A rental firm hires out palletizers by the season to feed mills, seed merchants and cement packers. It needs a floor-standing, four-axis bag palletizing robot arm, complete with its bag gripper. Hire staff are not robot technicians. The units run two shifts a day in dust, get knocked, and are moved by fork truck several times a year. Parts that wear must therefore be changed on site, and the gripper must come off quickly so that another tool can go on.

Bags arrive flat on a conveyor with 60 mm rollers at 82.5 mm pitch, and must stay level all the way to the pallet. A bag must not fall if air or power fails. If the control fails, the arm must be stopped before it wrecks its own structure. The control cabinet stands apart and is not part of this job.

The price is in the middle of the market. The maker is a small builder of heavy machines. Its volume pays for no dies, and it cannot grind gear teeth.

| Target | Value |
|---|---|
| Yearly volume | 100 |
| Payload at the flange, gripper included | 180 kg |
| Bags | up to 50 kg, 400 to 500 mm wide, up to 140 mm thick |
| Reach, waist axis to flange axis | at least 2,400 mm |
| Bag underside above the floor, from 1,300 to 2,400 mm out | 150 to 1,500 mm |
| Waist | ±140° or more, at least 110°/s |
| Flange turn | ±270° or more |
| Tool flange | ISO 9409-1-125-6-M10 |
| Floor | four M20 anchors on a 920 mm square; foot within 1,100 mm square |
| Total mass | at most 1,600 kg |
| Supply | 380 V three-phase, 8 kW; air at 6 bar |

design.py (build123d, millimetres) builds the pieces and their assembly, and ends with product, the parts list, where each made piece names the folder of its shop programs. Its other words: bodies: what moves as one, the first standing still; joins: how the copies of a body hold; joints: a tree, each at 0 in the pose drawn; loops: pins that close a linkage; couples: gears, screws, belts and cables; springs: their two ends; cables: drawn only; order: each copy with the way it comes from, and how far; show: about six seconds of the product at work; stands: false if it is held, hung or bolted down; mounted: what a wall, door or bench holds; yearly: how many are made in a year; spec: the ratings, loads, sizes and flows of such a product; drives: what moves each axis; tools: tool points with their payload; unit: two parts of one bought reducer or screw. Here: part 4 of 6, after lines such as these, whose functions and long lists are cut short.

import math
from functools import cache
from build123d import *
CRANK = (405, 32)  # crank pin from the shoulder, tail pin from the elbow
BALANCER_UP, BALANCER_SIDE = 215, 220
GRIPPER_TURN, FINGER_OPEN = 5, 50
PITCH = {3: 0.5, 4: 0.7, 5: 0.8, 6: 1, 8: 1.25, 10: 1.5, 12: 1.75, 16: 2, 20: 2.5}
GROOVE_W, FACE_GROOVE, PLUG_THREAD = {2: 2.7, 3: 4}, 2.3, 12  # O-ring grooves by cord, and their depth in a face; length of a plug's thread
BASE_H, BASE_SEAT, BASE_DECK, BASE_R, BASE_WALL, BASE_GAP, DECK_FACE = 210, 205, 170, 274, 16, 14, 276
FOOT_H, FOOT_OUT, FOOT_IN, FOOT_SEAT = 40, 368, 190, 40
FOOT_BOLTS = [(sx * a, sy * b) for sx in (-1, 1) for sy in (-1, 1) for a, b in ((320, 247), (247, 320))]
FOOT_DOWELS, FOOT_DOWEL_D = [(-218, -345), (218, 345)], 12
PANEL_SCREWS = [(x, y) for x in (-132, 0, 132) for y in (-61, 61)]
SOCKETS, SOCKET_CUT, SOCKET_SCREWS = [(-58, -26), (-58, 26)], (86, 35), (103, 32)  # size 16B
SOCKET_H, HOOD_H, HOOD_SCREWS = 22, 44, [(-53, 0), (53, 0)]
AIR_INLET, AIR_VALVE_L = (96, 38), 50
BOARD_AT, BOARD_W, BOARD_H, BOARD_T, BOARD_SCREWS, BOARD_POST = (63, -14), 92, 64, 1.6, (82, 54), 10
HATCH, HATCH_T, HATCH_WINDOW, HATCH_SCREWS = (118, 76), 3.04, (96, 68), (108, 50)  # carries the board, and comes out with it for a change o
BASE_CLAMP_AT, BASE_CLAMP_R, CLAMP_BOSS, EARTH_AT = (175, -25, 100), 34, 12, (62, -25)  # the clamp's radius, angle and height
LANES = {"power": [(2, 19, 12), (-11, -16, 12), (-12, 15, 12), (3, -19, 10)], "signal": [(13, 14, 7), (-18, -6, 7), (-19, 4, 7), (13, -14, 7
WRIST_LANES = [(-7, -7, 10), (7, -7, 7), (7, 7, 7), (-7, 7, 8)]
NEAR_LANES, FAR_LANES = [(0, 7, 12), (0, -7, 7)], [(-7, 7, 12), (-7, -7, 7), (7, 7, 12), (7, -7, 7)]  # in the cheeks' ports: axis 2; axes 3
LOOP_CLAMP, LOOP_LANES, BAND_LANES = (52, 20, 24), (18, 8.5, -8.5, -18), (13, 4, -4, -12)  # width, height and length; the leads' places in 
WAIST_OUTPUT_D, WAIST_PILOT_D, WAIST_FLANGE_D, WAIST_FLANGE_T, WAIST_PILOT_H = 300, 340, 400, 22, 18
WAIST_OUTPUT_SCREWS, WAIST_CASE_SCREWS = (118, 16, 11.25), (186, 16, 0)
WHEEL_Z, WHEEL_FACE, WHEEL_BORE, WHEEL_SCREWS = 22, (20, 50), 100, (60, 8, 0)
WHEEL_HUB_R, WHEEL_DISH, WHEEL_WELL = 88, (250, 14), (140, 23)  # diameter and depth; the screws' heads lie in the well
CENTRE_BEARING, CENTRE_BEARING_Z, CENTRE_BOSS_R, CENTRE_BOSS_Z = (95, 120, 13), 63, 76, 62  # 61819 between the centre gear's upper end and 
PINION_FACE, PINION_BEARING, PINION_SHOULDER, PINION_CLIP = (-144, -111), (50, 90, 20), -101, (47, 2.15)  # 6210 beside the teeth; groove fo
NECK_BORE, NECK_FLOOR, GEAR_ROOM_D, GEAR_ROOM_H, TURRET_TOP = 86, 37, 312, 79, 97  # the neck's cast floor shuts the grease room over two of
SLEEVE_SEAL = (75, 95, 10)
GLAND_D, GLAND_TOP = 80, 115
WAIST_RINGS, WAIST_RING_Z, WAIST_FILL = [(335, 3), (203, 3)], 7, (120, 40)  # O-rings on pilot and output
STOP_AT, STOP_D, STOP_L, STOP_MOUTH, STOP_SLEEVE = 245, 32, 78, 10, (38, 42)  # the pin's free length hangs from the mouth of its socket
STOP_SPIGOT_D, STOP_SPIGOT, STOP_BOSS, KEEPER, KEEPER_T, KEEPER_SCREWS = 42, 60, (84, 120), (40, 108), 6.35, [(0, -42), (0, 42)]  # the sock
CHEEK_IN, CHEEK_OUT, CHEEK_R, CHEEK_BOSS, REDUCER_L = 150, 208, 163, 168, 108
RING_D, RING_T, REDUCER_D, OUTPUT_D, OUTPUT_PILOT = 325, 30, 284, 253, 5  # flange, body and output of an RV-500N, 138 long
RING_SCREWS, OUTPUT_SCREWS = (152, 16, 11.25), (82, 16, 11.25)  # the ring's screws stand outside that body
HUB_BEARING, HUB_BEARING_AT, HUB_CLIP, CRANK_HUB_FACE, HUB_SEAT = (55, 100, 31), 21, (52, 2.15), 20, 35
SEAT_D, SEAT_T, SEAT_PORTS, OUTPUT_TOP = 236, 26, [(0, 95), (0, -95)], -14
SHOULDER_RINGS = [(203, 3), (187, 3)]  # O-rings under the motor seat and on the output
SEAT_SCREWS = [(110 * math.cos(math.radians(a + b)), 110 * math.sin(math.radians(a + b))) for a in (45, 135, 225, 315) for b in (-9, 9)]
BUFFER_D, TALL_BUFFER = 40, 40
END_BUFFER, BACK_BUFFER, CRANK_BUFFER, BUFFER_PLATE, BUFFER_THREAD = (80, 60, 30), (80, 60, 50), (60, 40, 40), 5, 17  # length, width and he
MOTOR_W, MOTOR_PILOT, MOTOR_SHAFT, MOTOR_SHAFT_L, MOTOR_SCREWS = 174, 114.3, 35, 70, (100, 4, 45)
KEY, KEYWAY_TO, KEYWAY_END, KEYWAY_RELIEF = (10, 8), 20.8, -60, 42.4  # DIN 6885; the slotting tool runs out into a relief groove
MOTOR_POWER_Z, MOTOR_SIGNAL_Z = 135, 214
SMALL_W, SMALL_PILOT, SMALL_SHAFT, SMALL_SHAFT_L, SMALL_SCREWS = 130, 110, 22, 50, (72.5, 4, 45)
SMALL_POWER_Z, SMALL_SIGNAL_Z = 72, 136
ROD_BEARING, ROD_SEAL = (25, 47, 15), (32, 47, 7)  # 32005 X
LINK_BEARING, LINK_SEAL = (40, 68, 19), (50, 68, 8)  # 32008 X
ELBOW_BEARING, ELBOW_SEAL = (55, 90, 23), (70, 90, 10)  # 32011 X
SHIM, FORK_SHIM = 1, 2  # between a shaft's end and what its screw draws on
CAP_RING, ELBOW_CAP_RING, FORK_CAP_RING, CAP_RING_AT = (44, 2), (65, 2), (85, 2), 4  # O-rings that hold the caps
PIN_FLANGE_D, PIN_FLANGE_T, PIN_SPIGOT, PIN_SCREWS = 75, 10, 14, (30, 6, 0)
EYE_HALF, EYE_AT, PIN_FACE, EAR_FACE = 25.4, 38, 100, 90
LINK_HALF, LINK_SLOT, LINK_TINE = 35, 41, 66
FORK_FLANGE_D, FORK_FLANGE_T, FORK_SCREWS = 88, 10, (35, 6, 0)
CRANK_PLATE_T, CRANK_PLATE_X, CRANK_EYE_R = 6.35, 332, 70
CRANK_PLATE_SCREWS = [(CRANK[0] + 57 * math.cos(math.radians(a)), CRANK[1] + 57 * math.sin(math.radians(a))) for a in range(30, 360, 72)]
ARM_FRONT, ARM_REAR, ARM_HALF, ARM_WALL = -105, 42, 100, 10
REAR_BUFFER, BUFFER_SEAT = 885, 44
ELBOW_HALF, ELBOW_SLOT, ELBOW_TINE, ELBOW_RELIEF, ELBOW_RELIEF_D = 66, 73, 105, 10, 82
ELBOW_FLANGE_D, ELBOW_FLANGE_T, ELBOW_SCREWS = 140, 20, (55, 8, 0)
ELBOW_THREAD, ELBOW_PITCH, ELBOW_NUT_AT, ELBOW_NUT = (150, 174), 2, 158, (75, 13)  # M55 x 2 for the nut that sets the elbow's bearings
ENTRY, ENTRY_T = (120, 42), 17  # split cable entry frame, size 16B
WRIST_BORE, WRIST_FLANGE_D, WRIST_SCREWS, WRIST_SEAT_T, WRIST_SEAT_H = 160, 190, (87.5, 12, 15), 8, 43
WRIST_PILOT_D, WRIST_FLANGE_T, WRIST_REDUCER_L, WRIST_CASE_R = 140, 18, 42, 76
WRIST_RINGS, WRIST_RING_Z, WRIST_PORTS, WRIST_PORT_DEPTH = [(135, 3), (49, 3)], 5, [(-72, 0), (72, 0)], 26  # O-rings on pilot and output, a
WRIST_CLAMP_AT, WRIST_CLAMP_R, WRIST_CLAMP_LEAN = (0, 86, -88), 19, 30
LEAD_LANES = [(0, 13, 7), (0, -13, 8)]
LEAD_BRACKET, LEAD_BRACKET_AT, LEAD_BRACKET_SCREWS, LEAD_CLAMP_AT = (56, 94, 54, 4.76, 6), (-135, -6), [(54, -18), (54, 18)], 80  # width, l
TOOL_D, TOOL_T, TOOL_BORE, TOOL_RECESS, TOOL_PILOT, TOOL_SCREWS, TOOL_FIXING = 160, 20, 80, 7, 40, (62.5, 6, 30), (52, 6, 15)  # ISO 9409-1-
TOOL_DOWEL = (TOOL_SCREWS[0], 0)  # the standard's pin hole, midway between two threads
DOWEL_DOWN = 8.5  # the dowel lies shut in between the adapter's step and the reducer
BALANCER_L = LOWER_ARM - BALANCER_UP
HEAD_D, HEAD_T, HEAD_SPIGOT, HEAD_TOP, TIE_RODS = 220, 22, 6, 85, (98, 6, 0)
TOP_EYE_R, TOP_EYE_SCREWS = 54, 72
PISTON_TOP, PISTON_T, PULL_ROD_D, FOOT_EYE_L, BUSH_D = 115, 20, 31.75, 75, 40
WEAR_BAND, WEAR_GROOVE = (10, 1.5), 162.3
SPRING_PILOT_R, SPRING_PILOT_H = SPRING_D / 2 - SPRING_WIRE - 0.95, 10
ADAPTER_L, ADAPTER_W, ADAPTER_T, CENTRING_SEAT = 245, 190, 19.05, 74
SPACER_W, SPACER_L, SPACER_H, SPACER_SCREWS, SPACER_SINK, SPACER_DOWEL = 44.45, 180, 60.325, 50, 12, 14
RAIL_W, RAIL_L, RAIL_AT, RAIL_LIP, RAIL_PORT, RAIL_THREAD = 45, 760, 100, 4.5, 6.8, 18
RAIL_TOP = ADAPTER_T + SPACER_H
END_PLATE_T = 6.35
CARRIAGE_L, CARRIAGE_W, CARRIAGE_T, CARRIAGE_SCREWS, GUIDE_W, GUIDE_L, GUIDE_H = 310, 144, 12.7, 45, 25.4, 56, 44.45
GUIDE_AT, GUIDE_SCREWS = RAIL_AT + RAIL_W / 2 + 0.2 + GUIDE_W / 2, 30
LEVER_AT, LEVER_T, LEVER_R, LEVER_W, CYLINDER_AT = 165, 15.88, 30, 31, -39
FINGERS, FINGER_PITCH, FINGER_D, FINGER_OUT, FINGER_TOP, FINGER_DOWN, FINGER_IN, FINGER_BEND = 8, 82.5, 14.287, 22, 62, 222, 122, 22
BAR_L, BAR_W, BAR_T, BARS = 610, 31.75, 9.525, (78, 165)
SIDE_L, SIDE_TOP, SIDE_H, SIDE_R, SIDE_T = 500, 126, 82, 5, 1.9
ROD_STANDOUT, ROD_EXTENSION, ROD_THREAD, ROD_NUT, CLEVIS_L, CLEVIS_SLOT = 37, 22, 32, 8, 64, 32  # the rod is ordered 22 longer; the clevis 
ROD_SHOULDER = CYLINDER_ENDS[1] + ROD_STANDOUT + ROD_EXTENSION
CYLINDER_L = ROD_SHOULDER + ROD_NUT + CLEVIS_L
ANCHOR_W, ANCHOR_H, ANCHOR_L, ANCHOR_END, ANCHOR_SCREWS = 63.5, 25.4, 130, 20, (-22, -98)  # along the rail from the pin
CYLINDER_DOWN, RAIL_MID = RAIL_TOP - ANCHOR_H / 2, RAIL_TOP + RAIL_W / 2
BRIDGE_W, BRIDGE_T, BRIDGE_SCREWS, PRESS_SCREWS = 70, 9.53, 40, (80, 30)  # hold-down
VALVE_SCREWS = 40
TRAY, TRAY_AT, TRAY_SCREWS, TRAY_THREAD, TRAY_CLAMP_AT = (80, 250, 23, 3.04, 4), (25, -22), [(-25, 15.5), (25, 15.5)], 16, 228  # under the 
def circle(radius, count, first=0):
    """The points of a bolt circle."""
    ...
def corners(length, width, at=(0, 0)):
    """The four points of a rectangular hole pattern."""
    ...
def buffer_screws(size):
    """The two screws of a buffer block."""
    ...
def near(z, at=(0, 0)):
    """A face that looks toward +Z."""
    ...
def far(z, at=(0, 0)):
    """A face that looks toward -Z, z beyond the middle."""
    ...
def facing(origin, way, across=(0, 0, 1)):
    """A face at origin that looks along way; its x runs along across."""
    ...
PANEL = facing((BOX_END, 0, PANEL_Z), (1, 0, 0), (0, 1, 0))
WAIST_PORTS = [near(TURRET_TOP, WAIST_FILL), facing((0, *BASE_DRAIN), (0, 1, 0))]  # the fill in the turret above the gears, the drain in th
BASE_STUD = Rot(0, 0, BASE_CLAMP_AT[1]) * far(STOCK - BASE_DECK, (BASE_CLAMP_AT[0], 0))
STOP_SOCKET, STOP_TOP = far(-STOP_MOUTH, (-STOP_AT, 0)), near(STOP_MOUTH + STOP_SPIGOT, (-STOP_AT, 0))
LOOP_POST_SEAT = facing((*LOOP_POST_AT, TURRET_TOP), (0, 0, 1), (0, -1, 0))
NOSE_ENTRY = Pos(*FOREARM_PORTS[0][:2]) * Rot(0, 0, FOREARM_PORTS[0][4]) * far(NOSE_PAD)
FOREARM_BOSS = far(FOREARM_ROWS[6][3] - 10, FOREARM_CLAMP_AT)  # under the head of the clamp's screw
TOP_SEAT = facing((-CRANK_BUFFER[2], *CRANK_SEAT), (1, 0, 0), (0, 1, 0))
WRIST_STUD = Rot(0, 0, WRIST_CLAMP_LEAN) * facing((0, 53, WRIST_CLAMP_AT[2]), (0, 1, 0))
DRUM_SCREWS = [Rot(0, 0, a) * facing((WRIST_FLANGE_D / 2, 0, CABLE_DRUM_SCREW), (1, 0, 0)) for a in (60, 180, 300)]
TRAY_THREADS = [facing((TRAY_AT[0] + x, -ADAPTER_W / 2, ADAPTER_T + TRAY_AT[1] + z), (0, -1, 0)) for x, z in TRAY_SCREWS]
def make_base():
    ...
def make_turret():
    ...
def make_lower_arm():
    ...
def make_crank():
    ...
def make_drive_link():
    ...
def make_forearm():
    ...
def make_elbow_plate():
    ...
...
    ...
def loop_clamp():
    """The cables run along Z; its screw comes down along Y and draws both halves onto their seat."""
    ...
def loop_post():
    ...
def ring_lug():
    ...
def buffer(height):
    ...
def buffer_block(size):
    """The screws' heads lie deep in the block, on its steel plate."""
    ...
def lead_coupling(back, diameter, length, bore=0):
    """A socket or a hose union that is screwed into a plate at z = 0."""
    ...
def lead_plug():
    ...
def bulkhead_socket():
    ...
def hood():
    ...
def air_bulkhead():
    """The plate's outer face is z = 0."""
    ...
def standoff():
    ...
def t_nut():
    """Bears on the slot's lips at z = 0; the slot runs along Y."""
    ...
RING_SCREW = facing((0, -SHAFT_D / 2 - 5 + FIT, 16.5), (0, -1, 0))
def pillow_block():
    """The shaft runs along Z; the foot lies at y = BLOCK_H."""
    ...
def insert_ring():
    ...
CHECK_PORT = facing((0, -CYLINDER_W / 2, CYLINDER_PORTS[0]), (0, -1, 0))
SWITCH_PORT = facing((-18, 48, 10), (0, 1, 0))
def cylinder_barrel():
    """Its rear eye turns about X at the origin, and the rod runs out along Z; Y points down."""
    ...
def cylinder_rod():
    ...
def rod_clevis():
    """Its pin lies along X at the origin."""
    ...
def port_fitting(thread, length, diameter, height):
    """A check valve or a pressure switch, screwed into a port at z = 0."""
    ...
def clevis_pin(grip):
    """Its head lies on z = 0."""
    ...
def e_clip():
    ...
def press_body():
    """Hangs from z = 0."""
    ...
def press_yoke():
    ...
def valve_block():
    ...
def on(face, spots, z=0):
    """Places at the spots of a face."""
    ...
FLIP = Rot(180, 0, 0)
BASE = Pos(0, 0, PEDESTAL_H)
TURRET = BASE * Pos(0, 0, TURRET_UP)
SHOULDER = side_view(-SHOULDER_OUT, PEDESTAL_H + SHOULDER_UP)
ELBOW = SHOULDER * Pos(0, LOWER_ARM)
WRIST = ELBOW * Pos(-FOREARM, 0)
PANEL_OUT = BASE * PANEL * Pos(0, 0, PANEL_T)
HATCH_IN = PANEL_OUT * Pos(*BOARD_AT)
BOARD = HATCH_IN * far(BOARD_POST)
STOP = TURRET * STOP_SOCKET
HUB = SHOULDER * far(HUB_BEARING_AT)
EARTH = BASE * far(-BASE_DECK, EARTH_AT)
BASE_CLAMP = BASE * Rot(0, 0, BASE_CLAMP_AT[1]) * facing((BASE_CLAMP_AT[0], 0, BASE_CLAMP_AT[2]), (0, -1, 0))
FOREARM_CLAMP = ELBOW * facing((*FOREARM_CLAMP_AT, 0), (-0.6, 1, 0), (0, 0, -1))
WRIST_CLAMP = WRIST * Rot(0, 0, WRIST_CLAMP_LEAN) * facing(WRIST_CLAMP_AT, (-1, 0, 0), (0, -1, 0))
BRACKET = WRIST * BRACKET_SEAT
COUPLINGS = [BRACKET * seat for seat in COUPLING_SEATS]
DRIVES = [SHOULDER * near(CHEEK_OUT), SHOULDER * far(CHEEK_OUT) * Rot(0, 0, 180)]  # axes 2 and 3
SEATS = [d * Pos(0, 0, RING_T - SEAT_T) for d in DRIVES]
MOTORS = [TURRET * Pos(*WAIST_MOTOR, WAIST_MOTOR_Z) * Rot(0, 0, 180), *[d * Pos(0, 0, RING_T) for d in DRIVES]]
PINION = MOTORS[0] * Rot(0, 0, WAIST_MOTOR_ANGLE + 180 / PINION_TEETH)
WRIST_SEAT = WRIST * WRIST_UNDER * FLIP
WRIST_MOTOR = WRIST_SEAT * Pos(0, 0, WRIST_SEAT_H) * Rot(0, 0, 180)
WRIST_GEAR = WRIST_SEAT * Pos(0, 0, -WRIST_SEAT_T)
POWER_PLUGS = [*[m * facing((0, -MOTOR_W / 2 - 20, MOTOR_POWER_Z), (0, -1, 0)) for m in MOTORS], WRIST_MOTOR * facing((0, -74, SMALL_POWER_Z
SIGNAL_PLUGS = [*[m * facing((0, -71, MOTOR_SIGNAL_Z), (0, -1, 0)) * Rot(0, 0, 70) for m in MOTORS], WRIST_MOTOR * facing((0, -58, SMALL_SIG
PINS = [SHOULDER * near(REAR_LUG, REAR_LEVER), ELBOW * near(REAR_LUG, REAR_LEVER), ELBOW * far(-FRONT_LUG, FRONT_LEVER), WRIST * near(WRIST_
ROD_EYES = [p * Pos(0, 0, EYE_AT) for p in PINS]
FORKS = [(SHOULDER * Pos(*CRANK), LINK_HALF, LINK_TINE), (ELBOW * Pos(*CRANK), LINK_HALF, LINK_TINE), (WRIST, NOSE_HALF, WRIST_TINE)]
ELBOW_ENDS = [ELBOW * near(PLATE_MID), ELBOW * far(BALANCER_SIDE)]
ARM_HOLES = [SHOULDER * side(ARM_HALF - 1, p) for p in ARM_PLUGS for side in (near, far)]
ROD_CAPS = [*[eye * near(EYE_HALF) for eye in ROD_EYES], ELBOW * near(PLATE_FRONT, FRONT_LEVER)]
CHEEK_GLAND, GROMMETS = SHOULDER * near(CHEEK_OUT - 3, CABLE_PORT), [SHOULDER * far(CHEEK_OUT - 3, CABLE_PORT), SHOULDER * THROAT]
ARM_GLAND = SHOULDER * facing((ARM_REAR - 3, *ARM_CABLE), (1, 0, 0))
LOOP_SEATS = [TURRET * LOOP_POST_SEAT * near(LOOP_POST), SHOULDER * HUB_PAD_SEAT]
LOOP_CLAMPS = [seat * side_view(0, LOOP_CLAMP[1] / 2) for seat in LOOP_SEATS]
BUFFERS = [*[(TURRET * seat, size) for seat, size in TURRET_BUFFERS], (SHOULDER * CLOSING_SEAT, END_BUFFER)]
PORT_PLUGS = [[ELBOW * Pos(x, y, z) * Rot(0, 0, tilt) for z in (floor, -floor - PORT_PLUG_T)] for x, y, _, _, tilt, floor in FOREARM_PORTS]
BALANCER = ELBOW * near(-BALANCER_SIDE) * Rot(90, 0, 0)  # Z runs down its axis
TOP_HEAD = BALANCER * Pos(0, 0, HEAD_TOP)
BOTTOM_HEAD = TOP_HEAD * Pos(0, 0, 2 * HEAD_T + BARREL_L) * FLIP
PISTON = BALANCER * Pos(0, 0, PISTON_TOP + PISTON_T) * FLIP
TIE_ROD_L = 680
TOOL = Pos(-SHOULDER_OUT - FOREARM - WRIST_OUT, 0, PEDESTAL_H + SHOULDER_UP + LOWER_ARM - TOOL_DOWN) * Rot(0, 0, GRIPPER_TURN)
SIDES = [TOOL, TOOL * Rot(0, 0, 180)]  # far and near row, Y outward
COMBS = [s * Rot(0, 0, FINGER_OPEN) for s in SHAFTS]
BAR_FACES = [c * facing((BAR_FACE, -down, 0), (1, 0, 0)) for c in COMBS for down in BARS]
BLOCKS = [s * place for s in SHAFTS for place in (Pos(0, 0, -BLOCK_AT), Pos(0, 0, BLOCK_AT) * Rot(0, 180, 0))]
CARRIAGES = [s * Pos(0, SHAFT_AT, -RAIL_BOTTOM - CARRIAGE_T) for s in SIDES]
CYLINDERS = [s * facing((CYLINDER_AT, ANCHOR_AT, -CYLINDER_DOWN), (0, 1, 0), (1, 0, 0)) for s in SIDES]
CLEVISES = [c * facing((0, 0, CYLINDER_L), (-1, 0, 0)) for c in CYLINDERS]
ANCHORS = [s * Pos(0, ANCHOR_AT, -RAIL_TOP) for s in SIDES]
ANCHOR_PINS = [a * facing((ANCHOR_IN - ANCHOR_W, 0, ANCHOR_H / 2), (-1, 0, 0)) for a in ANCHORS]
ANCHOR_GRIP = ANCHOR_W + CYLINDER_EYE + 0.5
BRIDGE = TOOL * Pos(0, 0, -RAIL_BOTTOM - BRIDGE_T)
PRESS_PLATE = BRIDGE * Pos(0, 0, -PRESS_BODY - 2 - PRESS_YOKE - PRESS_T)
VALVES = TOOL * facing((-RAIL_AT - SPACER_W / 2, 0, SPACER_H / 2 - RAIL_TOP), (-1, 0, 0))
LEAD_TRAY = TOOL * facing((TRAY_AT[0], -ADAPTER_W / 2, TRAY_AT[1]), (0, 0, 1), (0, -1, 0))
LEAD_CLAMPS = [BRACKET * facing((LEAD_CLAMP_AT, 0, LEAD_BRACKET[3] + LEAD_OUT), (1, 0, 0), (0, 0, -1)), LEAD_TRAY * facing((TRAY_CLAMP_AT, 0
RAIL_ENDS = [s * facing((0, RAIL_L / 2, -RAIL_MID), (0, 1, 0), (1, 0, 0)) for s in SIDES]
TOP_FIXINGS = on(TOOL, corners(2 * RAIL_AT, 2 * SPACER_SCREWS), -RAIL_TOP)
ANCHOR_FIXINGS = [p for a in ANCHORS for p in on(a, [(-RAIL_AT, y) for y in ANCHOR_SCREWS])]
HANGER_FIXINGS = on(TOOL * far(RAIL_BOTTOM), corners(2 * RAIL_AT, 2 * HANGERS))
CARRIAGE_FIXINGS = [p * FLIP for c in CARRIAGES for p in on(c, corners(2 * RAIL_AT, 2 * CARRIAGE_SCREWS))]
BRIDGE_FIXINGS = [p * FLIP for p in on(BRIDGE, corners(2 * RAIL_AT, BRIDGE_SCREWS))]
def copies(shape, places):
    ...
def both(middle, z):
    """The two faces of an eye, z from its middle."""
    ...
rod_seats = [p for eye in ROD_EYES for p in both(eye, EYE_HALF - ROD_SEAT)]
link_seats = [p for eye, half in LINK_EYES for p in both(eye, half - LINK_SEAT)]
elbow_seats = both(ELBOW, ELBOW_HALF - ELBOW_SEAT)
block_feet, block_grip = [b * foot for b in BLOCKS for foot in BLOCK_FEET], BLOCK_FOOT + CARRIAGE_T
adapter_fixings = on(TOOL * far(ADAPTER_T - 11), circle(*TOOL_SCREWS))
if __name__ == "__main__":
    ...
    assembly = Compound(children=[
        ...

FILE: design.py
        BASE * make_base(),  # Base-1
        *copies(ring(21, 37, 3), on(BASE, FOOT_BOLTS, FOOT_H)),  # Foot washer
        *copies(cap_screw(20, 65), on(BASE, FOOT_BOLTS, FOOT_H + 3)),  # Foot bolt
        *copies(peg(FOOT_DOWEL_D, 0, 50), on(BASE, FOOT_DOWELS, -20)),  # Foot dowel
        BASE * Pos(0, 0, BASE_DECK) * make_cable_sleeve(),  # Cable sleeve-1
        BASE * BASE_STUD * near(33) * peg(8, -50, 0),  # Base clamp stud-1
        BASE * BASE_STUD * nut(8, 13, 6.8),  # Base clamp nut-1
        BASE_CLAMP * harness_clamp(BASE_CLAMP_R, opposite([lane for lanes in LANES.values() for lane in lanes])),  # Base harness clamp-1
        EARTH * ring(6.4, 11, 1.5),  # Earth washer-1
        EARTH * Pos(0, 0, 1.5) * ring_lug(),  # Earth lug-1
        EARTH * Pos(0, 0, 2.5) * cap_screw(6, 12),  # Earth screw-1
        BASE * PANEL * make_connector_plate(),  # Connector plate-1
        *copies(cap_screw(6, 12), on(PANEL_OUT, PANEL_SCREWS)),  # Plate screw
        *copies(bulkhead_socket(), on(PANEL_OUT, SOCKETS)),  # Bulkhead socket
        *copies(cap_screw(4, 10), on(PANEL_OUT, [p for at in SOCKETS for p in corners(*SOCKET_SCREWS, at)], 4)),  # Socket screw
        *copies(hood(), on(PANEL_OUT, SOCKETS, SOCKET_H)),  # Cable hood
        *copies(cap_screw(4, 14), [p for at in SOCKETS for p in on(PANEL_OUT * Pos(*at), HOOD_SCREWS, SOCKET_H - 2)]),  # Hood screw
        PANEL_OUT * Pos(*AIR_INLET) * air_bulkhead(),  # Air inlet-1
        BASE * PANEL * far(0, AIR_INLET) * nut(16, 21, 5),  # Air inlet nut-1
        HATCH_IN * make_battery_hatch(),  # Battery hatch-1
        *copies(cap_screw(4, 8), on(HATCH_IN, corners(*HATCH_SCREWS), HATCH_T)),  # Hatch screw
        BOARD * make_battery_board(),  # Battery board-1
        *copies(standoff(), on(BOARD, corners(*BOARD_SCREWS), -BOARD_POST)),  # Board spacer
        *copies(cap_screw(3, 6), on(BOARD, corners(*BOARD_SCREWS), BOARD_T)),  # Board screw
        *copies(cap_screw(3, 8), on(HATCH_IN, corners(*BOARD_SCREWS), HATCH_T)),  # Spacer screw

        TURRET * waist_carrier(),  # Waist reducer carrier-1
        TURRET * waist_case(),  # Waist reducer case-1
        TURRET * near(WAIST_RING_Z) * o_ring(*WAIST_RINGS[0]),  # Waist pilot O-ring-1
        BASE * near(BASE_SEAT + FACE_GROOVE / 2) * o_ring(*WAIST_RINGS[1]),  # Waist output O-ring-1
        TURRET * waist_centre_gear(),  # Waist reducer centre gear-1
        *copies(cap_screw(16, 60), on(BASE * far(-BASE_DECK), circle(*WAIST_OUTPUT_SCREWS))),  # Waist output screw
        *copies(cap_screw(16, 45), on(TURRET * far(WAIST_FLANGE_T), circle(*WAIST_CASE_SCREWS))),  # Waist ring screw
        TURRET * Pos(0, 0, WHEEL_Z) * make_waist_wheel(),  # Waist gear wheel-1
        *copies(cap_screw(8, 40), on(TURRET, circle(*WHEEL_SCREWS), WHEEL_Z + WHEEL_FACE[1] - WHEEL_WELL[1])),  # Wheel screw
        TURRET * near(CENTRE_BEARING_Z) * ball_ring(*CENTRE_BEARING, False),  # Centre bearing inner ring-1
        TURRET * near(CENTRE_BEARING_Z) * ball_ring(*CENTRE_BEARING, True),  # Centre bearing outer ring-1
        PINION * make_waist_pinion(),  # Waist pinion-1
        PINION * far(-PINION_FACE[0] - 13) * cap_screw(12, 80),  # Pinion screw-1
        PINION * near(PINION_SHOULDER) * ball_ring(*PINION_BEARING, False),  # Pinion bearing inner ring-1
        PINION * near(PINION_SHOULDER) * ball_ring(*PINION_BEARING, True),  # Pinion bearing outer ring-1
        PINION * near(PINION_SHOULDER + PINION_BEARING[2]) * circlip(PINION_CLIP[0], 57, 2),  # Pinion circlip-1
        TURRET * make_turret(),  # Turret-1
        TURRET * Pos(0, 0, GEAR_ROOM_H + 1) * lip_seal(*SLEEVE_SEAL),  # Sleeve seal-1
        STOP * make_stop_pin(),  # Stop pin-1
        STOP * near(STOP_L - STOP_SLEEVE[1] - 2) * ring(STOP_D - 1, *STOP_SLEEVE),  # Stop buffer-1
        TURRET * STOP_TOP * make_stop_keeper(),  # Stop keeper-1
        *copies(button_screw(8, 20), on(TURRET * STOP_TOP, [(0, 0), *KEEPER_SCREWS], KEEPER_T)),  # Stop screw
        TURRET * near(GLAND_TOP) * waist_gland(),  # Waist gland-1
        *copies(grommet(), GROMMETS),  # Grommet
        CHEEK_GLAND * grommet(NEAR_LANES),  # Cheek gland-1
        *copies(buffer_block(END_BUFFER), [seat for seat, size in BUFFERS if size == END_BUFFER]),  # End buffer
        *copies(buffer_block(BACK_BUFFER), [seat for seat, size in BUFFERS if size == BACK_BUFFER]),  # Back buffer
        SHOULDER * TOP_SEAT * buffer_block(CRANK_BUFFER),  # Crank buffer-1
        *copies(cap_screw(8, 20), [p for seat, size in BUFFERS for p in on(seat, buffer_screws(size), BUFFER_PLATE)]),  # Buffer screw
        *copies(set_screw(10, 8), [p * near(-1) for p in (TURRET * WAIST_PORTS[0], BASE * WAIST_PORTS[1], *on(WRIST_SEAT, WRIST_PORTS, WRIST_SEAT_H), TOOL * far(-TOOL_RECESS))]),  # Taper plug

        *copies(shoulder_case(), DRIVES),  # Shoulder reducer case
        *copies(shoulder_carrier(), DRIVES),  # Shoulder reducer carrier
        *copies(input_gear(MOTOR_SHAFT, MOTOR_SHAFT_L, LINK_SEAL[0], -98, KEY, 12), MOTORS[1:]),  # Shoulder reducer input gear
        *copies(cap_screw(12, 50), [m * far(98) for m in MOTORS[1:]]),  # Input gear screw
        *copies(cap_screw(12, 40), [p for d in DRIVES for p in on(d, circle(*RING_SCREWS), RING_T - 13)]),  # Shoulder ring screw
        *copies(cap_screw(16, 120), [p for d in DRIVES for p in on(d, circle(*OUTPUT_SCREWS), OUTPUT_TOP)]),  # Shoulder output screw
        *copies(o_ring(*SHOULDER_RINGS[1]), [d * near(FACE_GROOVE / 2 - REDUCER_L) for d in DRIVES]),  # Shoulder output O-ring
        *copies(make_motor_seat(), SEATS),  # Motor seat
        *copies(lip_seal(*LINK_SEAL), [s * Pos(0, 0, 1) for s in SEATS]),  # Input seal
        *copies(o_ring(*SHOULDER_RINGS[0]), [s * near(-FACE_GROOVE / 2) for s in SEATS]),  # Seat O-ring
        *copies(cap_screw(6, 30), [p for s in SEATS for p in on(s, SEAT_SCREWS, SEAT_T - 7)]),  # Seat screw
        *copies(screw_plug(), [p for s in SEATS for p in on(s, SEAT_PORTS, SEAT_T)]),  # Grease plug

        *copies(motor_frame(MOTOR_W, MOTOR_W, 160, MOTOR_PILOT, MOTOR_SCREWS, 12, 20, (55, 40, 128), MOTOR_SHAFT, MOTOR_POWER_Z), MOTORS),  # Servo motor stator
        *copies(motor_rotor(MOTOR_SHAFT, MOTOR_SHAFT_L, (55, 40, 128), 218, KEY, 12), [PINION, *MOTORS[1:]]),  # Servo motor rotor
        *copies(motor_brake(150, 160, 198, MOTOR_SHAFT), MOTORS),  # Servo motor brake
        *copies(motor_encoder(110, 198, 232, MOTOR_SIGNAL_Z), MOTORS),  # Servo motor encoder
        *copies(cap_screw(12, 35), [p for m in MOTORS for p in on(m, circle(*MOTOR_SCREWS), 20)]),  # Motor screw
        *copies(elbow_plug(40, 42), POWER_PLUGS),  # Power plug
        *copies(elbow_plug(26, 40), SIGNAL_PLUGS),  # Encoder plug

        SHOULDER * make_lower_arm(),  # Lower arm-1
        *copies(make_arm_plug(), ARM_HOLES),  # Arm plug
        SHOULDER * facing((ARM_REAR - 3, REAR_BUFFER, 0), (1, 0, 0)) * buffer(TALL_BUFFER),  # Arm buffer-1
        ARM_GLAND * grommet(WRIST_LANES),  # Arm gland-1
        TURRET * LOOP_POST_SEAT * loop_post(),  # Loop clamp spacer-1
        *copies(loop_clamp(), LOOP_CLAMPS),  # Loop clamp
        *copies(cap_screw(6, 30), [seat * near(LOOP_CLAMP[1]) for seat in LOOP_SEATS]),  # Loop clamp screw with thread lock
        SHOULDER * make_crank(),  # Crank-1
        HUB * make_hub_journal(),  # Hub journal-1
        HUB * ball_ring(*HUB_BEARING, False),  # Hub bearing inner ring-1
        HUB * ball_ring(*HUB_BEARING, True),  # Hub bearing outer ring-1
        HUB * near(HUB_BEARING[2]) * circlip(HUB_CLIP[0], 63, 2),  # Hub circlip-1
        SHOULDER * Pos(0, 0, LINK_TINE - CRANK_PLATE_T) * make_crank_plate(),  # Crank plate-1
        *copies(flat_screw(6, 16), on(SHOULDER, CRANK_PLATE_SCREWS, LINK_TINE)),  # Crank plate screw
        SHOULDER * Pos(*CRANK) * make_drive_link(),  # Drive link-1
        ELBOW * make_forearm(),  # Forearm-1
        PORT_PLUGS[0][0] * make_nose_plug(),  # Nose plug-1
        ELBOW * NOSE_ENTRY * cable_entry(),  # Cable entry-1
        *copies(cap_screw(4, 25), on(ELBOW * NOSE_ENTRY, corners(*SOCKET_SCREWS), ENTRY_T)),  # Entry screw
        FOREARM_CLAMP * harness_clamp(WRIST_CLAMP_R, opposite(WRIST_LANES)),  # Forearm harness clamp-1
        ELBOW * FOREARM_BOSS * cap_screw(8, 30),  # Forearm clamp screw-1
        *copies(make_long_plug(), PORT_PLUGS[1]),  # Long plug
        *copies(make_round_plug(), PORT_PLUGS[2]),  # Round plug
        ELBOW * make_elbow_plate(),  # Elbow plate-1
        ROD_EYES[0] * Rot(0, 0, 90) * make_rear_rod(),  # Rear rod-1
        ROD_EYES[3] * make_front_rod(),  # Front rod-1

        *copies(make_rod_pin(), PINS),  # Rod pin
        *copies(cap_screw(6, 16), [p for pin in PINS for p in on(pin, circle(*PIN_SCREWS), PIN_FLANGE_T - 6.2)]),  # Pin screw with thread lock
        *copies(bearing_cup(*ROD_BEARING), rod_seats),  # Rod bearing cup
        *copies(bearing_cone(*ROD_BEARING), rod_seats),  # Rod bearing cone
        *copies(lip_seal(*ROD_SEAL), [eye * far(EYE_HALF - ROD_SEAL[2]) for eye in ROD_EYES]),  # Rod seal
        *copies(ring(18, 24.8, SHIM), [eye * near(ROD_CONE - SHIM) for eye in ROD_EYES]),  # Rod shim
        *copies(make_rod_retainer(), [eye * near(ROD_CONE) for eye in ROD_EYES]),  # Rod retainer
        *copies(flat_screw(8, 25), [eye * near(ROD_CONE + 6) for eye in ROD_EYES]),  # Rod retainer screw
        *copies(make_rear_rod_cap(), ROD_CAPS[:2]),  # Rear rod cap
        *copies(make_front_rod_cap(), ROD_CAPS[2:]),  # Front rod cap
        *copies(o_ring(*CAP_RING), [p * near(-CAP_RING_AT) for p in ROD_CAPS + ARM_HOLES]),  # Cap O-ring

        *copies(bearing_cup(*LINK_BEARING), link_seats),  # Link bearing cup
        *copies(bearing_cone(*LINK_BEARING), link_seats),  # Link bearing cone
        *copies(lip_seal(*LINK_SEAL), [*[p for f, half, _ in FORKS for p in both(f, half - LINK_SEAL[2])], *[f * far(LINK_HALF - LINK_SEAL[2]) for f in ELBOW_ENDS]]),  # Link seal
        *copies(make_link_shaft(), [f for f, _, _ in FORKS[:2]]),  # Link shaft
        *copies(make_link_sleeve(), [f * FLIP for f, _, _ in FORKS[:2]]),  # Link sleeve
        WRIST * make_wrist_shaft(),  # Wrist shaft-1
        WRIST * FLIP * make_wrist_sleeve(),  # Wrist sleeve-1

        *copies(cap_screw(6, 20), on(FORKS[0][0], circle(*FORK_SCREWS), LINK_TINE + FORK_FLANGE_T - 6.2)),  # Crank shaft screw
        *copies(cap_screw(6, 16), [p for f, _, tine in FORKS[1:] for p in on(f, circle(*FORK_SCREWS), tine + FORK_FLANGE_T - 6.2)]),  # Shaft screw with thread lock
        *copies(ring(28, 39.8, FORK_SHIM), [f * far(tine - 14) for f, _, tine in FORKS]),  # Fork shim
        *copies(cap_screw(12, 30), [f * far(tine + FORK_FLANGE_T - 13) for f, _, tine in FORKS]),  # Preload screw
        *copies(make_fork_cap(), [p for f, _, tine in FORKS for p in both(f, tine + FORK_FLANGE_T)]),  # Fork cap
        *copies(o_ring(*FORK_CAP_RING), [p for f, _, tine in FORKS for p in both(f, tine + FORK_FLANGE_T - CAP_RING_AT)]),  # Fork cap O-ring

        ELBOW * make_elbow_shaft(),  # Elbow shaft-1
        ELBOW * FLIP * make_elbow_sleeve(),  # Elbow sleeve-1
        ELBOW * far(ELBOW_NUT_AT) * shaft_nut(ELBOW_BEARING[0], *ELBOW_NUT),  # Elbow nut-1
        *copies(cap_screw(10, 25), on(ELBOW, circle(*ELBOW_SCREWS), ELBOW_TINE + ELBOW_FLANGE_T - 11)),  # Elbow shaft screw
        *copies(bearing_cup(*ELBOW_BEARING), elbow_seats),  # Elbow bearing cup
        *copies(bearing_cone(*ELBOW_BEARING), elbow_seats),  # Elbow bearing cone
        *copies(lip_seal(*ELBOW_SEAL), both(ELBOW, ELBOW_HALF - ELBOW_SEAL[2])),  # Elbow seal
        *copies(ring(28, 39.8, SHIM), [f * near(LINK_CONE - SHIM) for f in ELBOW_ENDS]),  # Elbow shim
        *copies(make_elbow_retainer(), [f * near(LINK_CONE) for f in ELBOW_ENDS]),  # Elbow retainer
        *copies(flat_screw(12, 30), [f * near(LINK_CONE + 10) for f in ELBOW_ENDS]),  # Elbow retainer screw
        *copies(make_elbow_cap(), [f * near(LINK_HALF) for f in ELBOW_ENDS]),  # Elbow cap
        *copies(o_ring(*ELBOW_CAP_RING), [f * near(LINK_HALF - CAP_RING_AT) for f in ELBOW_ENDS]),  # Elbow cap O-ring

        ELBOW * near(-BALANCER_SIDE) * make_balancer_eye(),  # Balancer eye-1
        TOP_HEAD * make_top_head(),  # Balancer top head-1
        *copies(cap_screw(16, 35), on(TOP_HEAD, [(s * TOP_EYE_SCREWS / 2, 0) for s in (-1, 1)], HEAD_T + HEAD_SPIGOT - 16)),  # Balancer eye screw
        TOP_HEAD * Pos(0, 0, HEAD_T) * make_balancer_barrel(),  # Balancer barrel-1
        BOTTOM_HEAD * make_bottom_head(),  # Balancer bottom head-1
        BOTTOM_HEAD * make_guide_bush(),  # Guide bush-1
        *copies(peg(12, -TIE_ROD_L, 0), on(TOP_HEAD, circle(*TIE_RODS), TIE_ROD_L + 2)),  # Tie rod
        *copies(nut(12, 18, 10.8), on(BOTTOM_HEAD * FLIP, circle(*TIE_RODS))),  # Tie rod nut
        PISTON * make_piston(),  # Spring piston-1
        PISTON * near((PISTON_T - WEAR_BAND[0]) / 2) * ring(WEAR_GROOVE, WEAR_GROOVE + 2 * WEAR_BAND[1], WEAR_BAND[0]),  # Wear band-1
        PISTON * near(PISTON_T - 16) * cap_screw(16, 40),  # Piston screw-1
        PISTON * far(SPRING_PILOT_H) * make_pull_rod(),  # Pull rod-1
        BALANCER * Pos(0, 0, PISTON_TOP + PISTON_T) * make_balancer_spring(),  # Balancer spring-1
        BALANCER * Pos(0, 0, BALANCER_L - FOOT_EYE_L + 24) * peg(16, -50, 0),  # Pull rod stud-1
        SHOULDER * near(-BALANCER_SIDE, (0, BALANCER_UP)) * make_pull_rod_eye(),  # Pull rod eye-1

        WRIST * make_wrist_housing(),  # Wrist housing-1
        WRIST * WRIST_STUD * near(10) * peg(8, -20, 0),  # Wrist clamp stud-1
        WRIST_CLAMP * harness_clamp(WRIST_CLAMP_R, WRIST_LANES),  # Wrist harness clamp-1
        BRACKET * make_lead_bracket(),  # Lead bracket-1
        *copies(cap_screw(6, 16), on(BRACKET, LEAD_BRACKET_SCREWS, LEAD_BRACKET[3])),  # Bracket screw
        BRACKET * near(15, (LEAD_CLAMP_AT, 0)) * peg(8, -25, 0),  # Lead clamp stud-1
        *copies(harness_clamp(WRIST_CLAMP_R, LEAD_LANES), LEAD_CLAMPS),  # Lead clamp
        COUPLINGS[0] * lead_coupling(9, 12, 16),  # Lead socket-1
        COUPLINGS[0] * lead_plug(),  # Lead plug-1
        COUPLINGS[1] * lead_coupling(16, 14, 20, 8),  # Hose union-1
        WRIST_GEAR * make_cable_drum(),  # Cable drum-1
        *copies(set_screw(4, 16), [WRIST_GEAR * p * near(WRIST_CASE_R + 16 - WRIST_FLANGE_D / 2) for p in DRUM_SCREWS]),  # Drum screw
        WRIST_SEAT * make_wrist_motor_seat(),  # Wrist motor seat-1
        WRIST_SEAT * Pos(0, 0, 21) * lip_seal(*ROD_SEAL),  # Wrist input seal-1
        WRIST_GEAR * wrist_case(),  # Wrist reducer case-1
        TOOL * Pos(0, 0, TOOL_T + WRIST_REDUCER_L) * wrist_carrier(),  # Wrist reducer carrier-1
        WRIST_GEAR * near(WRIST_RING_Z) * o_ring(*WRIST_RINGS[0]),  # Wrist pilot O-ring-1
        TOOL * near(TOOL_T + FACE_GROOVE / 2) * o_ring(*WRIST_RINGS[1]),  # Wrist output O-ring-1
        WRIST_MOTOR * input_gear(SMALL_SHAFT, SMALL_SHAFT_L, ROD_SEAL[0], -72, (6, 6), 8),  # Wrist reducer input gear-1
        WRIST_MOTOR * far(72) * cap_screw(8, 35),  # Wrist gear screw-1
        *copies(cap_screw(8, 45), on(WRIST_GEAR * far(WRIST_FLANGE_T), circle(*WRIST_SCREWS))),  # Wrist ring screw
        WRIST_MOTOR * motor_frame(SMALL_W, 108, 100, SMALL_PILOT, SMALL_SCREWS, 8, 12, (32, 28, 84), SMALL_SHAFT, SMALL_POWER_Z),  # Wrist motor stator-1
        WRIST_MOTOR * motor_rotor(SMALL_SHAFT, SMALL_SHAFT_L, (32, 28, 84), 142, (6, 6), 8),  # Wrist motor rotor-1
        WRIST_MOTOR * motor_brake(104, 100, 122, SMALL_SHAFT),  # Wrist motor brake-1
        WRIST_MOTOR * motor_encoder(84, 122, 153, SMALL_SIGNAL_Z),  # Wrist motor encoder-1
        *copies(cap_screw(8, 25), on(WRIST_MOTOR, circle(*SMALL_SCREWS), 12)),  # Wrist motor screw
        TOOL * make_tool_flange(),  # Tool flange-1
        *copies(cap_screw(10, 25), on(TOOL * far(-11), circle(*TOOL_FIXING))),  # Flange screw
        TOOL * Pos(*TOOL_DOWEL, -DOWEL_DOWN) * peg(10, 0, 28),  # Flange dowel-1

        TOOL * Pos(0, 0, -ADAPTER_T) * make_adapter_plate(),  # Adapter plate-1
        TOOL * make_centring_ring(),  # Centring ring-1
        *copies(cap_screw(10, 25), adapter_fixings),  # Adapter screw
        LEAD_TRAY * make_lead_tray(),  # Lead tray-1
        *copies(cap_screw(6, 16), [TOOL * near(-ADAPTER_T) * p * near(TRAY[3]) for p in TRAY_THREADS]),  # Tray screw
        LEAD_TRAY * far(0, (TRAY_CLAMP_AT, 0)) * button_screw(8, 12),  # Tray clamp screw-1
        *copies(make_rail_spacer(), [s * Pos(-RAIL_AT, 0, -RAIL_TOP) for s in SIDES]),  # Rail spacer
        *copies(peg(8, 0, 24), [s * Pos(-RAIL_AT, 0, -ADAPTER_T - SPACER_DOWEL) for s in SIDES]),  # Spacer dowel
        *copies(make_gripper_rail(), [s * Pos(-RAIL_AT, 0, -RAIL_MID) * Rot(90, 0, 0) for s in SIDES]),  # Gripper rail
        *copies(cap_screw(8, 60), [p * near(SPACER_H - SPACER_SINK) for p in TOP_FIXINGS]),  # Rail screw
        *copies(ring(8.4, 21, 4), HANGER_FIXINGS),  # Hanger washer
        *copies(cap_screw(8, 130), [p * near(4) for p in HANGER_FIXINGS]),  # Hanger screw
        *copies(t_nut(), [p * near(-grip - RAIL_LIP) for places, grip in ((TOP_FIXINGS + ANCHOR_FIXINGS, 0), (CARRIAGE_FIXINGS, CARRIAGE_T), (BRIDGE_FIXINGS, BRIDGE_T)) for p in places]),  # T-nut
        *copies(make_rail_end_plate(), RAIL_ENDS),  # Rail end plate
        *copies(cap_screw(8, 20), [p for e in RAIL_ENDS for p in on(e, [(-RAIL_AT, 0), (RAIL_AT, 0)], END_PLATE_T)]),  # End plate screw with thread lock
        VALVES * valve_block(),  # Valve block-1
        *copies(cap_screw(6, 30), on(VALVES, [(0, -VALVE_SCREWS), (0, VALVE_SCREWS)], 20)),  # Valve screw
        VALVES * SWITCH_PORT * port_fitting(10, 8, 19, 40),  # Pressure switch-1
        *copies(make_carriage(), CARRIAGES),  # Carriage
        *copies(cap_screw(8, 25), CARRIAGE_FIXINGS),  # Carriage screw
        *copies(make_carriage_guide(), [p for c in CARRIAGES for p in on(c, [(-GUIDE_AT, 0), (GUIDE_AT, 0)], CARRIAGE_T)]),  # Carriage guide
        *copies(cap_screw(6, 55), [p for c in CARRIAGES for p in on(c, corners(2 * GUIDE_AT, GUIDE_SCREWS), CARRIAGE_T + GUIDE_H)]),  # Guide screw
        *copies(pillow_block(), BLOCKS),  # Pillow block
        *copies(insert_ring(), BLOCKS),  # Pillow block ring
        *copies(set_screw(5, 5), [b * RING_SCREW for b in BLOCKS]),  # Ring set screw
        *copies(ring(10.5, 20, 2), [*block_feet, *[p * far(block_grip) for p in block_feet]]),  # Pillow block washer
        *copies(cap_screw(10, 50), [p * near(2) for p in block_feet]),  # Pillow block screw
        *copies(nut(10, 16, 11.4), [p * far(block_grip + 2) for p in block_feet]),  # Pillow block nut
        *copies(make_finger_shaft(), [c * Rot(0, 0, 90) for c in COMBS]),  # Finger shaft
        *copies(make_finger_lever(), [c * Pos(0, 0, s * LEVER_AT - LEVER_T / 2) for c in COMBS for s in (-1, 1)]),  # Finger lever
        *copies(make_cylinder_arm(), [c * Pos(0, 0, CYLINDER_AT - LEVER_T / 2) * Rot(0, 0, -FINGER_OPEN / 2) for c in COMBS]),  # Cylinder arm
        *copies(spring_pin(8, 50), [c * facing((-25, 0, z), (1, 0, 0)) for c in COMBS for z in (CYLINDER_AT, -LEVER_AT, LEVER_AT)]),  # Cross pin
        *copies(make_finger_bar(), BAR_FACES),  # Finger bar
        *copies(make_finger(), [c * Pos(0, 0, (k - (FINGERS - 1) / 2) * FINGER_PITCH) for c in COMBS for k in range(FINGERS)]),  # Finger
        *copies(cap_screw(8, 40), [p for b in BAR_FACES for p in on(b, [(-LEVER_AT, 0), (LEVER_AT, 0)], BAR_T + LEVER_W)]),  # Bar screw
        *copies(make_side_plate(), [b * Pos(0, 0, -SIDE_T) for b in BAR_FACES[1::2]]),  # Side plate
        *copies(cylinder_barrel(), CYLINDERS),  # Finger cylinder barrel
        *copies(cylinder_rod(), CYLINDERS),  # Finger cylinder rod
        *copies(nut(16, 24, ROD_NUT), [c * near(ROD_SHOULDER) for c in CYLINDERS]),  # Clevis lock nut
        *copies(rod_clevis(), [c * near(CYLINDER_L) for c in CYLINDERS]),  # Rod clevis
        *copies(port_fitting(16, 10, 22, 36), [c * CHECK_PORT for c in CYLINDERS]),  # Check valve
        *copies(clevis_pin(32), [c * near(16) for c in CLEVISES]),  # Clevis pin
        *copies(e_clip(), [*[c * near(-17.52) for c in CLEVISES], *[a * near(-ANCHOR_GRIP - 1.52) for a in ANCHOR_PINS]]),  # Clevis clip
        *copies(make_anchor_block(), ANCHORS),  # Anchor block
        *copies(cap_screw(8, 35), [p * near(ANCHOR_H) for p in ANCHOR_FIXINGS]),  # Anchor screw
        *copies(clevis_pin(ANCHOR_GRIP), ANCHOR_PINS),  # Anchor pin
        BRIDGE * make_press_bridge(),  # Press bridge-1
        *copies(cap_screw(8, 20), BRIDGE_FIXINGS),  # Bridge screw
        BRIDGE * press_body(),  # Press cylinder body-1
        BRIDGE * press_yoke(),  # Press cylinder yoke-1
        *copies(button_screw(8, 20), on(BRIDGE, corners(*PRESS_SCREWS), BRIDGE_T)),  # Press cylinder screw
        PRESS_PLATE * make_press_plate(),  # Press plate-1
        *copies(button_screw(8, 12), on(PRESS_PLATE * FLIP, corners(*PRESS_SCREWS))),  # Press plate screw with thread lock
    ])


# ---------------------------------------------------------------- the product

CREAM, BLACK, DARK, BRIGHT = "#c9c6b6 paint", "#1b1c1e paint", "blackened steel", "steel"
UP, DOWN, NEAR, FAR, REAR, FRONT = [0, 0, 1], [0, 0, -1], [0, -1, 0], [0, 1, 0], [1, 0, 0], [-1, 0, 0]
SHOULDER_RATIO, WAIST_RATIO, WRIST_RATIO = 159, 35.6, 81


def at(place, *point):
    return list((place * Pos(*point or (0, 0, 0))).position)


def way(place, *direction):
    return list((place * Pos(*direction or (0, 0, 1))).position - place.position)


def n(name, first, last=None):
    """The copies of a piece from first to last."""
    return [f"{name}-{k}" for k in range(first, (last or first) + 1)]


def nth(name, k, each):
    """The k-th set of copies, counted from 0, where a set has each of them."""
    return n(name, k * each + 1, (k + 1) * each)


def put(names, source, travel):
    return {"put": [names] if isinstance(names, str) else names, "from": source, "travel": travel}


def group(name, first, *steps):
    return {"group": name, "steps": [{"put": [first] if isinstance(first, str) else first}, *steps]}


def made(name, material, finish, **more):
    return {name: {"folder": name.lower().replace(" ", "_"), "material": material, "finish": finish, **more}}


def bought(name, what, finish=None, grams=None, material=None, threads=None, **more):
    given = {"finish": finish, "grams": grams, "material": material, "threads": threads, **more}
    return {name: {"bought": what, **{k: v for k, v in given.items() if v is not None}}}


def screws(what, *names):
    return {name: {"bought": what, "finish": DARK} for name in names}


def o_rings(sizes):
    return {name: {"bought": "ORING %dx%d" % size, "material": "rubber NBR"} for name, size in sizes.items()}


def threads(size, spots, z0, z1):
    return [{"male": False, "d": size, "pitch": PITCH[size], "from": [*spot, z0], "to": [*spot, z1]} for spot in spots]


def coupling(male, diameter, start, end, pitch=1.5):
    """The fine thread of a round connector, a bulkhead fitting or a plug."""
    return [{"male": male, "d": diameter, "pitch": pitch, "from": start, "to": end}]


def socket(diameter, out, z):
    return coupling(True, diameter, [0, -out, z], [0, 12 - out, z])


def bearing(kind, k):
    return [f"{kind} bearing cup-{k}", f"{kind} bearing cone-{k}"]


def fit_bearings(kind, k, outward):
    """Both bearings of the k-th eye."""
    return [put(bearing(kind, 2 * k + 1), outward, 60), put(bearing(kind, 2 * k + 2), [-v for v in outward], 60)]


def fit_rod_eye(k):
    return [*fit_bearings("Rod", k, way(ROD_EYES[k])), put(f"Rod seal-{k + 1}", way(ROD_EYES[k], 0, 0, -1), 30)]


def fit_pin(k):
    return [put(f"Rod pin-{k + 1}", way(PINS[k]), 40), put(nth("Pin screw with thread lock", k, 6), way(PINS[k]), 40)]


def fit_cap(cap, seal, outward):
    return [group(cap.lower(), cap, put(seal, [-v for v in outward], 20)), put(f"@{cap.lower()}", outward, 30)]


def close_rod_eye(k):
    return [*[put(f"Rod {name}-{k + 1}", way(PINS[k]), 40) for name in ("shim", "retainer", "retainer screw")], *fit_cap(ROD_CAP_NAMES[k], f"Cap O-ring-{k + 1}", way(PINS[k]))]


def close_elbow_eye(k):
    out = way(ELBOW_ENDS[k])
    return [*[put(f"Elbow {name}-{k + 1}", out, 40) for name in ("shim", "retainer", "retainer screw")], *fit_cap(f"Elbow cap-{k + 1}", f"Elbow cap O-ring-{k + 1}", out)]


def fit_fork_eye(k):
    return [*fit_bearings("Link", k, NEAR), put(f"Link seal-{2 * k + 1}", NEAR, 30), put(f"Link seal-{2 * k + 2}", FAR, 30)]


def pin_fork(k):
    return [
        put(FORK_SHAFTS[k], NEAR, 260), put(FORK_FIXINGS[k], NEAR, 40), group(f"sleeve {k + 1}", FORK_SLEEVES[k], put(f"Fork shim-{k + 1}", NEAR, 70)), put(f"@sleeve {k + 1}", FAR, 90), put(f"Preload screw-{k + 1}", FAR, 50),
        *[put(f"{name}-{2 * k + j + 1}", side, 20) for j, side in enumerate((NEAR, FAR)) for name in ("Fork cap O-ring", "Fork cap")]]


def motor(k):
    return [f"Servo motor {part}-{k}" for part in ("stator", "rotor", "brake", "encoder")]


def fit_shoulder(k):
    out, back = way(DRIVES[k]), way(DRIVES[k], 0, 0, -1)
    return [
        group(f"reducer {k + 2}", [f"Shoulder reducer case-{k + 1}", f"Shoulder reducer carrier-{k + 1}"], put(f"Shoulder output O-ring-{k + 1}", back, 20)),
        put(f"@reducer {k + 2}", out, 160), put(nth("Shoulder ring screw", k, 16), out, 60), put(nth("Shoulder output screw", k, 16), out, 180),
        group(f"seat {k + 2}", f"Motor seat-{k + 1}", put(f"Input seal-{k + 1}", back, 20)),
        put(f"Seat O-ring-{k + 1}", out, 40), put(f"@seat {k + 2}", out, 40), put(nth("Seat screw", k, 8), out, 40), put(nth("Grease plug", k, 2), out, 30),
        group(f"motor {k + 2}", motor(k + 2), put(f"Shoulder reducer input gear-{k + 1}", back, 80), put(f"Input gear screw-{k + 1}", back, 70)),
        put(f"@motor {k + 2}", out, 130), put(nth("Motor screw", k + 1, 4), out, 240), put(("Cheek gland-1", "Grommet-1")[k], out, 30)]


def fit_buffer(k):
    return [put(BUFFER_NAMES[k], way(BUFFERS[k][0]), 20), put(nth("Buffer screw", k, 2), way(BUFFERS[k][0]), 70)]


def row_parts(k):
    return [f"Finger shaft-{k + 1}", f"Cylinder arm-{k + 1}", f"Side plate-{k + 1}", *[c for name, each in (("Pillow block ring", 2), ("Ring set screw", 2), ("Finger lever", 2), ("Cross pin", 3), ("Finger bar", 2), ("Finger", FINGERS), ("Bar screw", 4)) for c in nth(name, k, each)]]


def fit_cylinder(k):
    return [
        group(f"cylinder {k + 1}", [f"Finger cylinder barrel-{k + 1}", f"Finger cylinder rod-{k + 1}"], *[put(f"{name}-{k + 1}", way(CYLINDERS[k]), 40) for name in ("Clevis lock nut", "Rod clevis")],
              put(f"Check valve-{k + 1}", UP, 20), put(f"Anchor block-{k + 1}", way(ANCHOR_PINS[k]), 20),
              put(f"Anchor pin-{k + 1}", way(ANCHOR_PINS[k]), 120), put(f"Clevis clip-{k + 3}", way(ANCHOR_PINS[k], -1, 0, 0), 25)),
        put(f"@cylinder {k + 1}", UP, 90), put(nth("Anchor screw", k, 2), UP, 50)]


def fit_row(k):
    ends, out = [way(COMBS[k], 0, 0, s) for s in (-1, 1)], way(COMBS[k], 1, 0, 0)
    blocks = [put([f"Pillow block-{2 * k + j + 1}", f"Pillow block ring-{2 * k + j + 1}"], ends[j], 90) for j in (0, 1)]
    nuts = [put(copies_of, ends[j], 40) for j in (0, 1) for copies_of in (nth("Pillow block washer", 2 * k + j + 4, 2), nth("Pillow block nut", 2 * k + j, 2))]
    levers = [put(f"Finger lever-{2 * k + j + 1}", ends[j], 40) for j in (0, 1)]
    return [
        group(f"carriage {k + 1}", f"Carriage-{k + 1}", put(nth("Carriage guide", k, 2), UP, 20), put(nth("Guide screw", k, 4), UP, 70)),
        put(f"@carriage {k + 1}", DOWN, 80), put(nth("Carriage screw", k, 4), DOWN, 40),
        group(f"shaft {k + 1}", f"Finger shaft-{k + 1}", put(f"Cylinder arm-{k + 1}", ends[1], 170), *blocks, *levers, put(nth("Cross pin", k, 3), out, 70)),
        put(f"@shaft {k + 1}", DOWN, 120), *nuts, put(nth("Pillow block washer", k, 4), DOWN, 20), put(nth("Pillow block screw", k, 4), DOWN, 60), put(nth("Ring set screw", k, 2), DOWN, 30),
        {"put": [f"Clevis pin-{k + 1}"], "path": [way(CLEVISES[k], 0, 0, 42), [0, 0, 62], way(SIDES[k], 0, 320, 0)]}, put(f"Clevis clip-{k + 1}", way(CLEVISES[k], -1, 0, 0), 25),
        group(f"comb {k + 1}", nth("Finger bar", k, 2), put(nth("Finger", k, FINGERS), out, 180), put(f"Side plate-{k + 1}", way(COMBS[k], -1, 0, 0), 20)),
        {"put": [f"@comb {k + 1}"], "path": [way(COMBS[k], -2, 0, 0), way(COMBS[k], 0, -200, 0)]}, put(nth("Bar screw", k, 4), out, 50)]


def hinge(name, on_body, moves, place, axis=NEAR, **more):
    return {"name": name, "type": "hinge", "on": on_body, "moves": moves, "at": at(place), "axis": axis, **more}


def pin_parts(k):
    return [f"Rod pin-{k + 1}", f"Rod shim-{k + 1}", f"Rod retainer-{k + 1}", f"Rod retainer screw-{k + 1}", *nth("Pin screw with thread lock", k, 6), *nth("Rod bearing cone", k, 2)]


def eye_parts(k):
    return [f"Rod seal-{k + 1}", *nth("Rod bearing cup", k, 2), ROD_CAP_NAMES[k]]


def fork_parts(k):
    return [FORK_SHAFTS[k], FORK_SLEEVES[k], *FORK_FIXINGS[k], f"Preload screw-{k + 1}", f"Fork shim-{k + 1}", *nth("Fork cap", k, 2), *nth("Fork cap O-ring", k, 2), *nth("Link bearing cone", k, 2)]


def shoulder_parts(k):
    return [f"{name}-{k + 1}" for name in ("Shoulder reducer case", "Motor seat", "Input seal", "Seat O-ring")] + nth("Shoulder ring screw", k, 16) + nth("Seat screw", k, 8) + nth("Grease plug", k, 2)


FORK_SHAFTS, FORK_SLEEVES = ["Link shaft-1", "Link shaft-2", "Wrist shaft-1"], ["Link sleeve-1", "Link sleeve-2", "Wrist sleeve-1"]
FORK_FIXINGS = [n("Crank shaft screw", 1, 6), n("Shaft screw with thread lock", 1, 6), n("Shaft screw with thread lock", 7, 12)]
ROD_CAP_NAMES = n("Rear rod cap", 1, 2) + n("Front rod cap", 1, 4)
BUFFER_NAMES = [*n("End buffer", 1, 2), *n("Back buffer", 1, 2), "Crank buffer-1", "End buffer-3"]
ROD_EYE_IN = ["Rear rod-1", "Rear rod-1", "Front rod-1", "Front rod-1", "Pull rod eye-1"]
LINK_EYE_IN = ["Drive link-1", "Drive link-1", "Forearm-1", "Elbow plate-1", "Balancer eye-1"]
WRIST_MOTOR_PARTS = [f"Wrist motor {part}-1" for part in ("stator", "rotor", "brake", "encoder")]
FOREARM_PLUGS = [["Nose plug-1", "Long plug-1", "Round plug-1"], ["Long plug-2", "Round plug-2"]]
TURRET_CLAMP_PARTS, HUB_CLAMP_PARTS = ["Loop clamp spacer-1", "Loop clamp-1", "Loop clamp screw with thread lock-1"], ["Loop clamp-2", "Loop clamp screw with thread lock-2"]
ROWS = ("far", "near")

SERVO = "AC servo motor 5.5 kW 400 V, 35 N m at 1500 rpm, 3000 rpm at most, flange 174, shaft seal, PTC thermal protector, 24 V brake 44 N m, multi-turn absolute encoder"
SMALL_SERVO = "AC servo motor 1.5 kW 400 V, 7.2 N m at 2000 rpm, 4000 rpm at most, flange 130, shaft seal, PTC thermal protector, 24 V brake 10 N m, multi-turn absolute encoder"
WAIST_REDUCER = "hollow cycloidal reducer RV-320C class, 35.6:1, 3136 N m, with centre gear and angular-contact main bearings"
SHOULDER_REDUCER = "cycloidal reducer RV-500N class, 159:1, 4900 N m, with input gear and angular-contact main bearings"
WRIST_REDUCER = "cycloidal reducer RV-60N class, 81:1, 600 N m, with input gear and angular-contact main bearings"
CENTRE_BALL_BEARING = "deep groove ball bearing 61819, 95 x 120 x 13"
PINION_BALL_BEARING = "sealed deep groove ball bearing 6210-2RS, 50 x 90 x 20"  # stands above the waist's grease, so it keeps a filling of its own
HUB_ROLLER_BEARING = "sealed spherical roller bearing BS2-2211-2RS, 55 x 100 x 31"
FINGER_CYLINDER = "pneumatic cylinder ISO 15552, bore 63, stroke 100, piston rod extended by 22, 6 bar, with end cushions, rear eye and two reed switches"
PRESS_CYLINDER = "guided pneumatic cylinder, bore 32, stroke 50, 6 bar, with two reed switches"

PIECES = {
    **made("Floor plate", "mild steel S235", BLACK), **made("Lifting lug", "mild steel S235", BLACK), **made("Pedestal leg", "mild steel S235", BLACK), **made("Pedestal apron", "mild steel S235", BLACK),
    **made("Foot gusset", "mild steel S235", BLACK), **made("Top gusset", "mild steel S235", BLACK), **made("Pedestal top", "mild steel S235", BLACK),
    **made("Base", "cast iron", CREAM), **made("Turret", "ductile iron", CREAM), **made("Lower arm", "ductile iron", CREAM), **made("Crank", "ductile iron", CREAM), **made("Drive link", "ductile iron", CREAM),
    **made("Forearm", "ductile iron", CREAM), **made("Elbow plate", "ductile iron", CREAM), **made("Rear rod", "ductile iron", CREAM), **made("Front rod", "ductile iron", CREAM), **made("Wrist housing", "ductile iron", CREAM),
    **made("Cable sleeve", "mild steel S235", DARK), **made("Connector plate", "mild steel S235", "#4a4d50 paint"), **made("Battery hatch", "mild steel S235", "#4a4d50 paint"), **made("Battery board", "FR4", "green"),
    **made("Waist gear wheel", "alloy steel 42CrMo4", BRIGHT), **made("Waist pinion", "case-hardening steel 16MnCr5", BRIGHT), **made("Stop pin", "alloy steel 42CrMo4", DARK),
    **made("Stop keeper", "mild steel S235", DARK), **made("Hub journal", "alloy steel 42CrMo4", BRIGHT),
    **made("Cable drum", "aluminium 6061-T6", "aluminium"), **made("Lead bracket", "mild steel S235", BLACK), **made("Lead tray", "aluminium 5052-H32", "#3a3d42 paint"),
    **made("Motor seat", "steel C45", CREAM), **made("Wrist motor seat", "steel C45", "zinc steel"), **made("Tool flange", "steel C45", DARK), **made("Crank plate", "mild steel S235", "#45444a paint"),
    **made("Rod pin", "alloy steel 42CrMo4", DARK), **made("Rod retainer", "steel C45", DARK), **made("Link shaft", "alloy steel 42CrMo4", BRIGHT), **made("Link sleeve", "steel C45", BRIGHT),
    **made("Wrist shaft", "alloy steel 42CrMo4", BRIGHT), **made("Wrist sleeve", "steel C45", BRIGHT), **made("Elbow shaft", "alloy steel 42CrMo4", DARK, threads=coupling(True, ELBOW_BEARING[0], *[[0, 0, -z] for z in ELBOW_THREAD], ELBOW_PITCH)),
    **made("Elbow sleeve", "steel C45", DARK), **made("Elbow retainer", "steel C45", DARK),
    **{k: v for name in ("Rear rod cap", "Front rod cap", "Elbow cap", "Fork cap", "Arm plug") for k, v in made(name, "acetal (POM)", "#202125 plastic").items()},
    **{k: v for name in ("Nose plug", "Long plug", "Round plug") for k, v in made(name, "rubber NBR", "black rubber").items()},
    **made("Balancer eye", "mild steel S235", BLACK), **made("Balancer top head", "steel C45", BLACK, threads=threads(12, circle(*TIE_RODS), 0, HEAD_T)), **made("Balancer bottom head", "steel C45", BLACK), **made("Balancer barrel", "mild steel S235", BLACK),

    **made("Guide bush", "phosphor bronze", "bronze"), **made("Spring piston", "cast iron", "cast iron"), **made("Pull rod", "hardened shaft steel", "chrome"), **made("Pull rod eye", "mild steel S235", BLACK), **made("Balancer spring", "spring steel", DARK),
    **{k: v for name in ("Adapter plate", "Rail spacer", "Rail end plate", "Carriage", "Anchor block", "Press bridge") for k, v in made(name, "aluminium 6061-T6", "aluminium").items()},
    **made("Gripper rail", "aluminium 6063-T6", "aluminium"), **made("Carriage guide", "aluminium 6061-T6", "#3a3d42 paint"), **made("Finger shaft", "steel C45", DARK), **made("Finger lever", "mild steel S235", "#b5566a paint"),
    **made("Cylinder arm", "mild steel S235", DARK), **made("Centring ring", "steel C45", DARK), **made("Finger", "stainless steel 304", "#55544c paint"), **made("Finger bar", "stainless steel 304", "#55544c paint"),
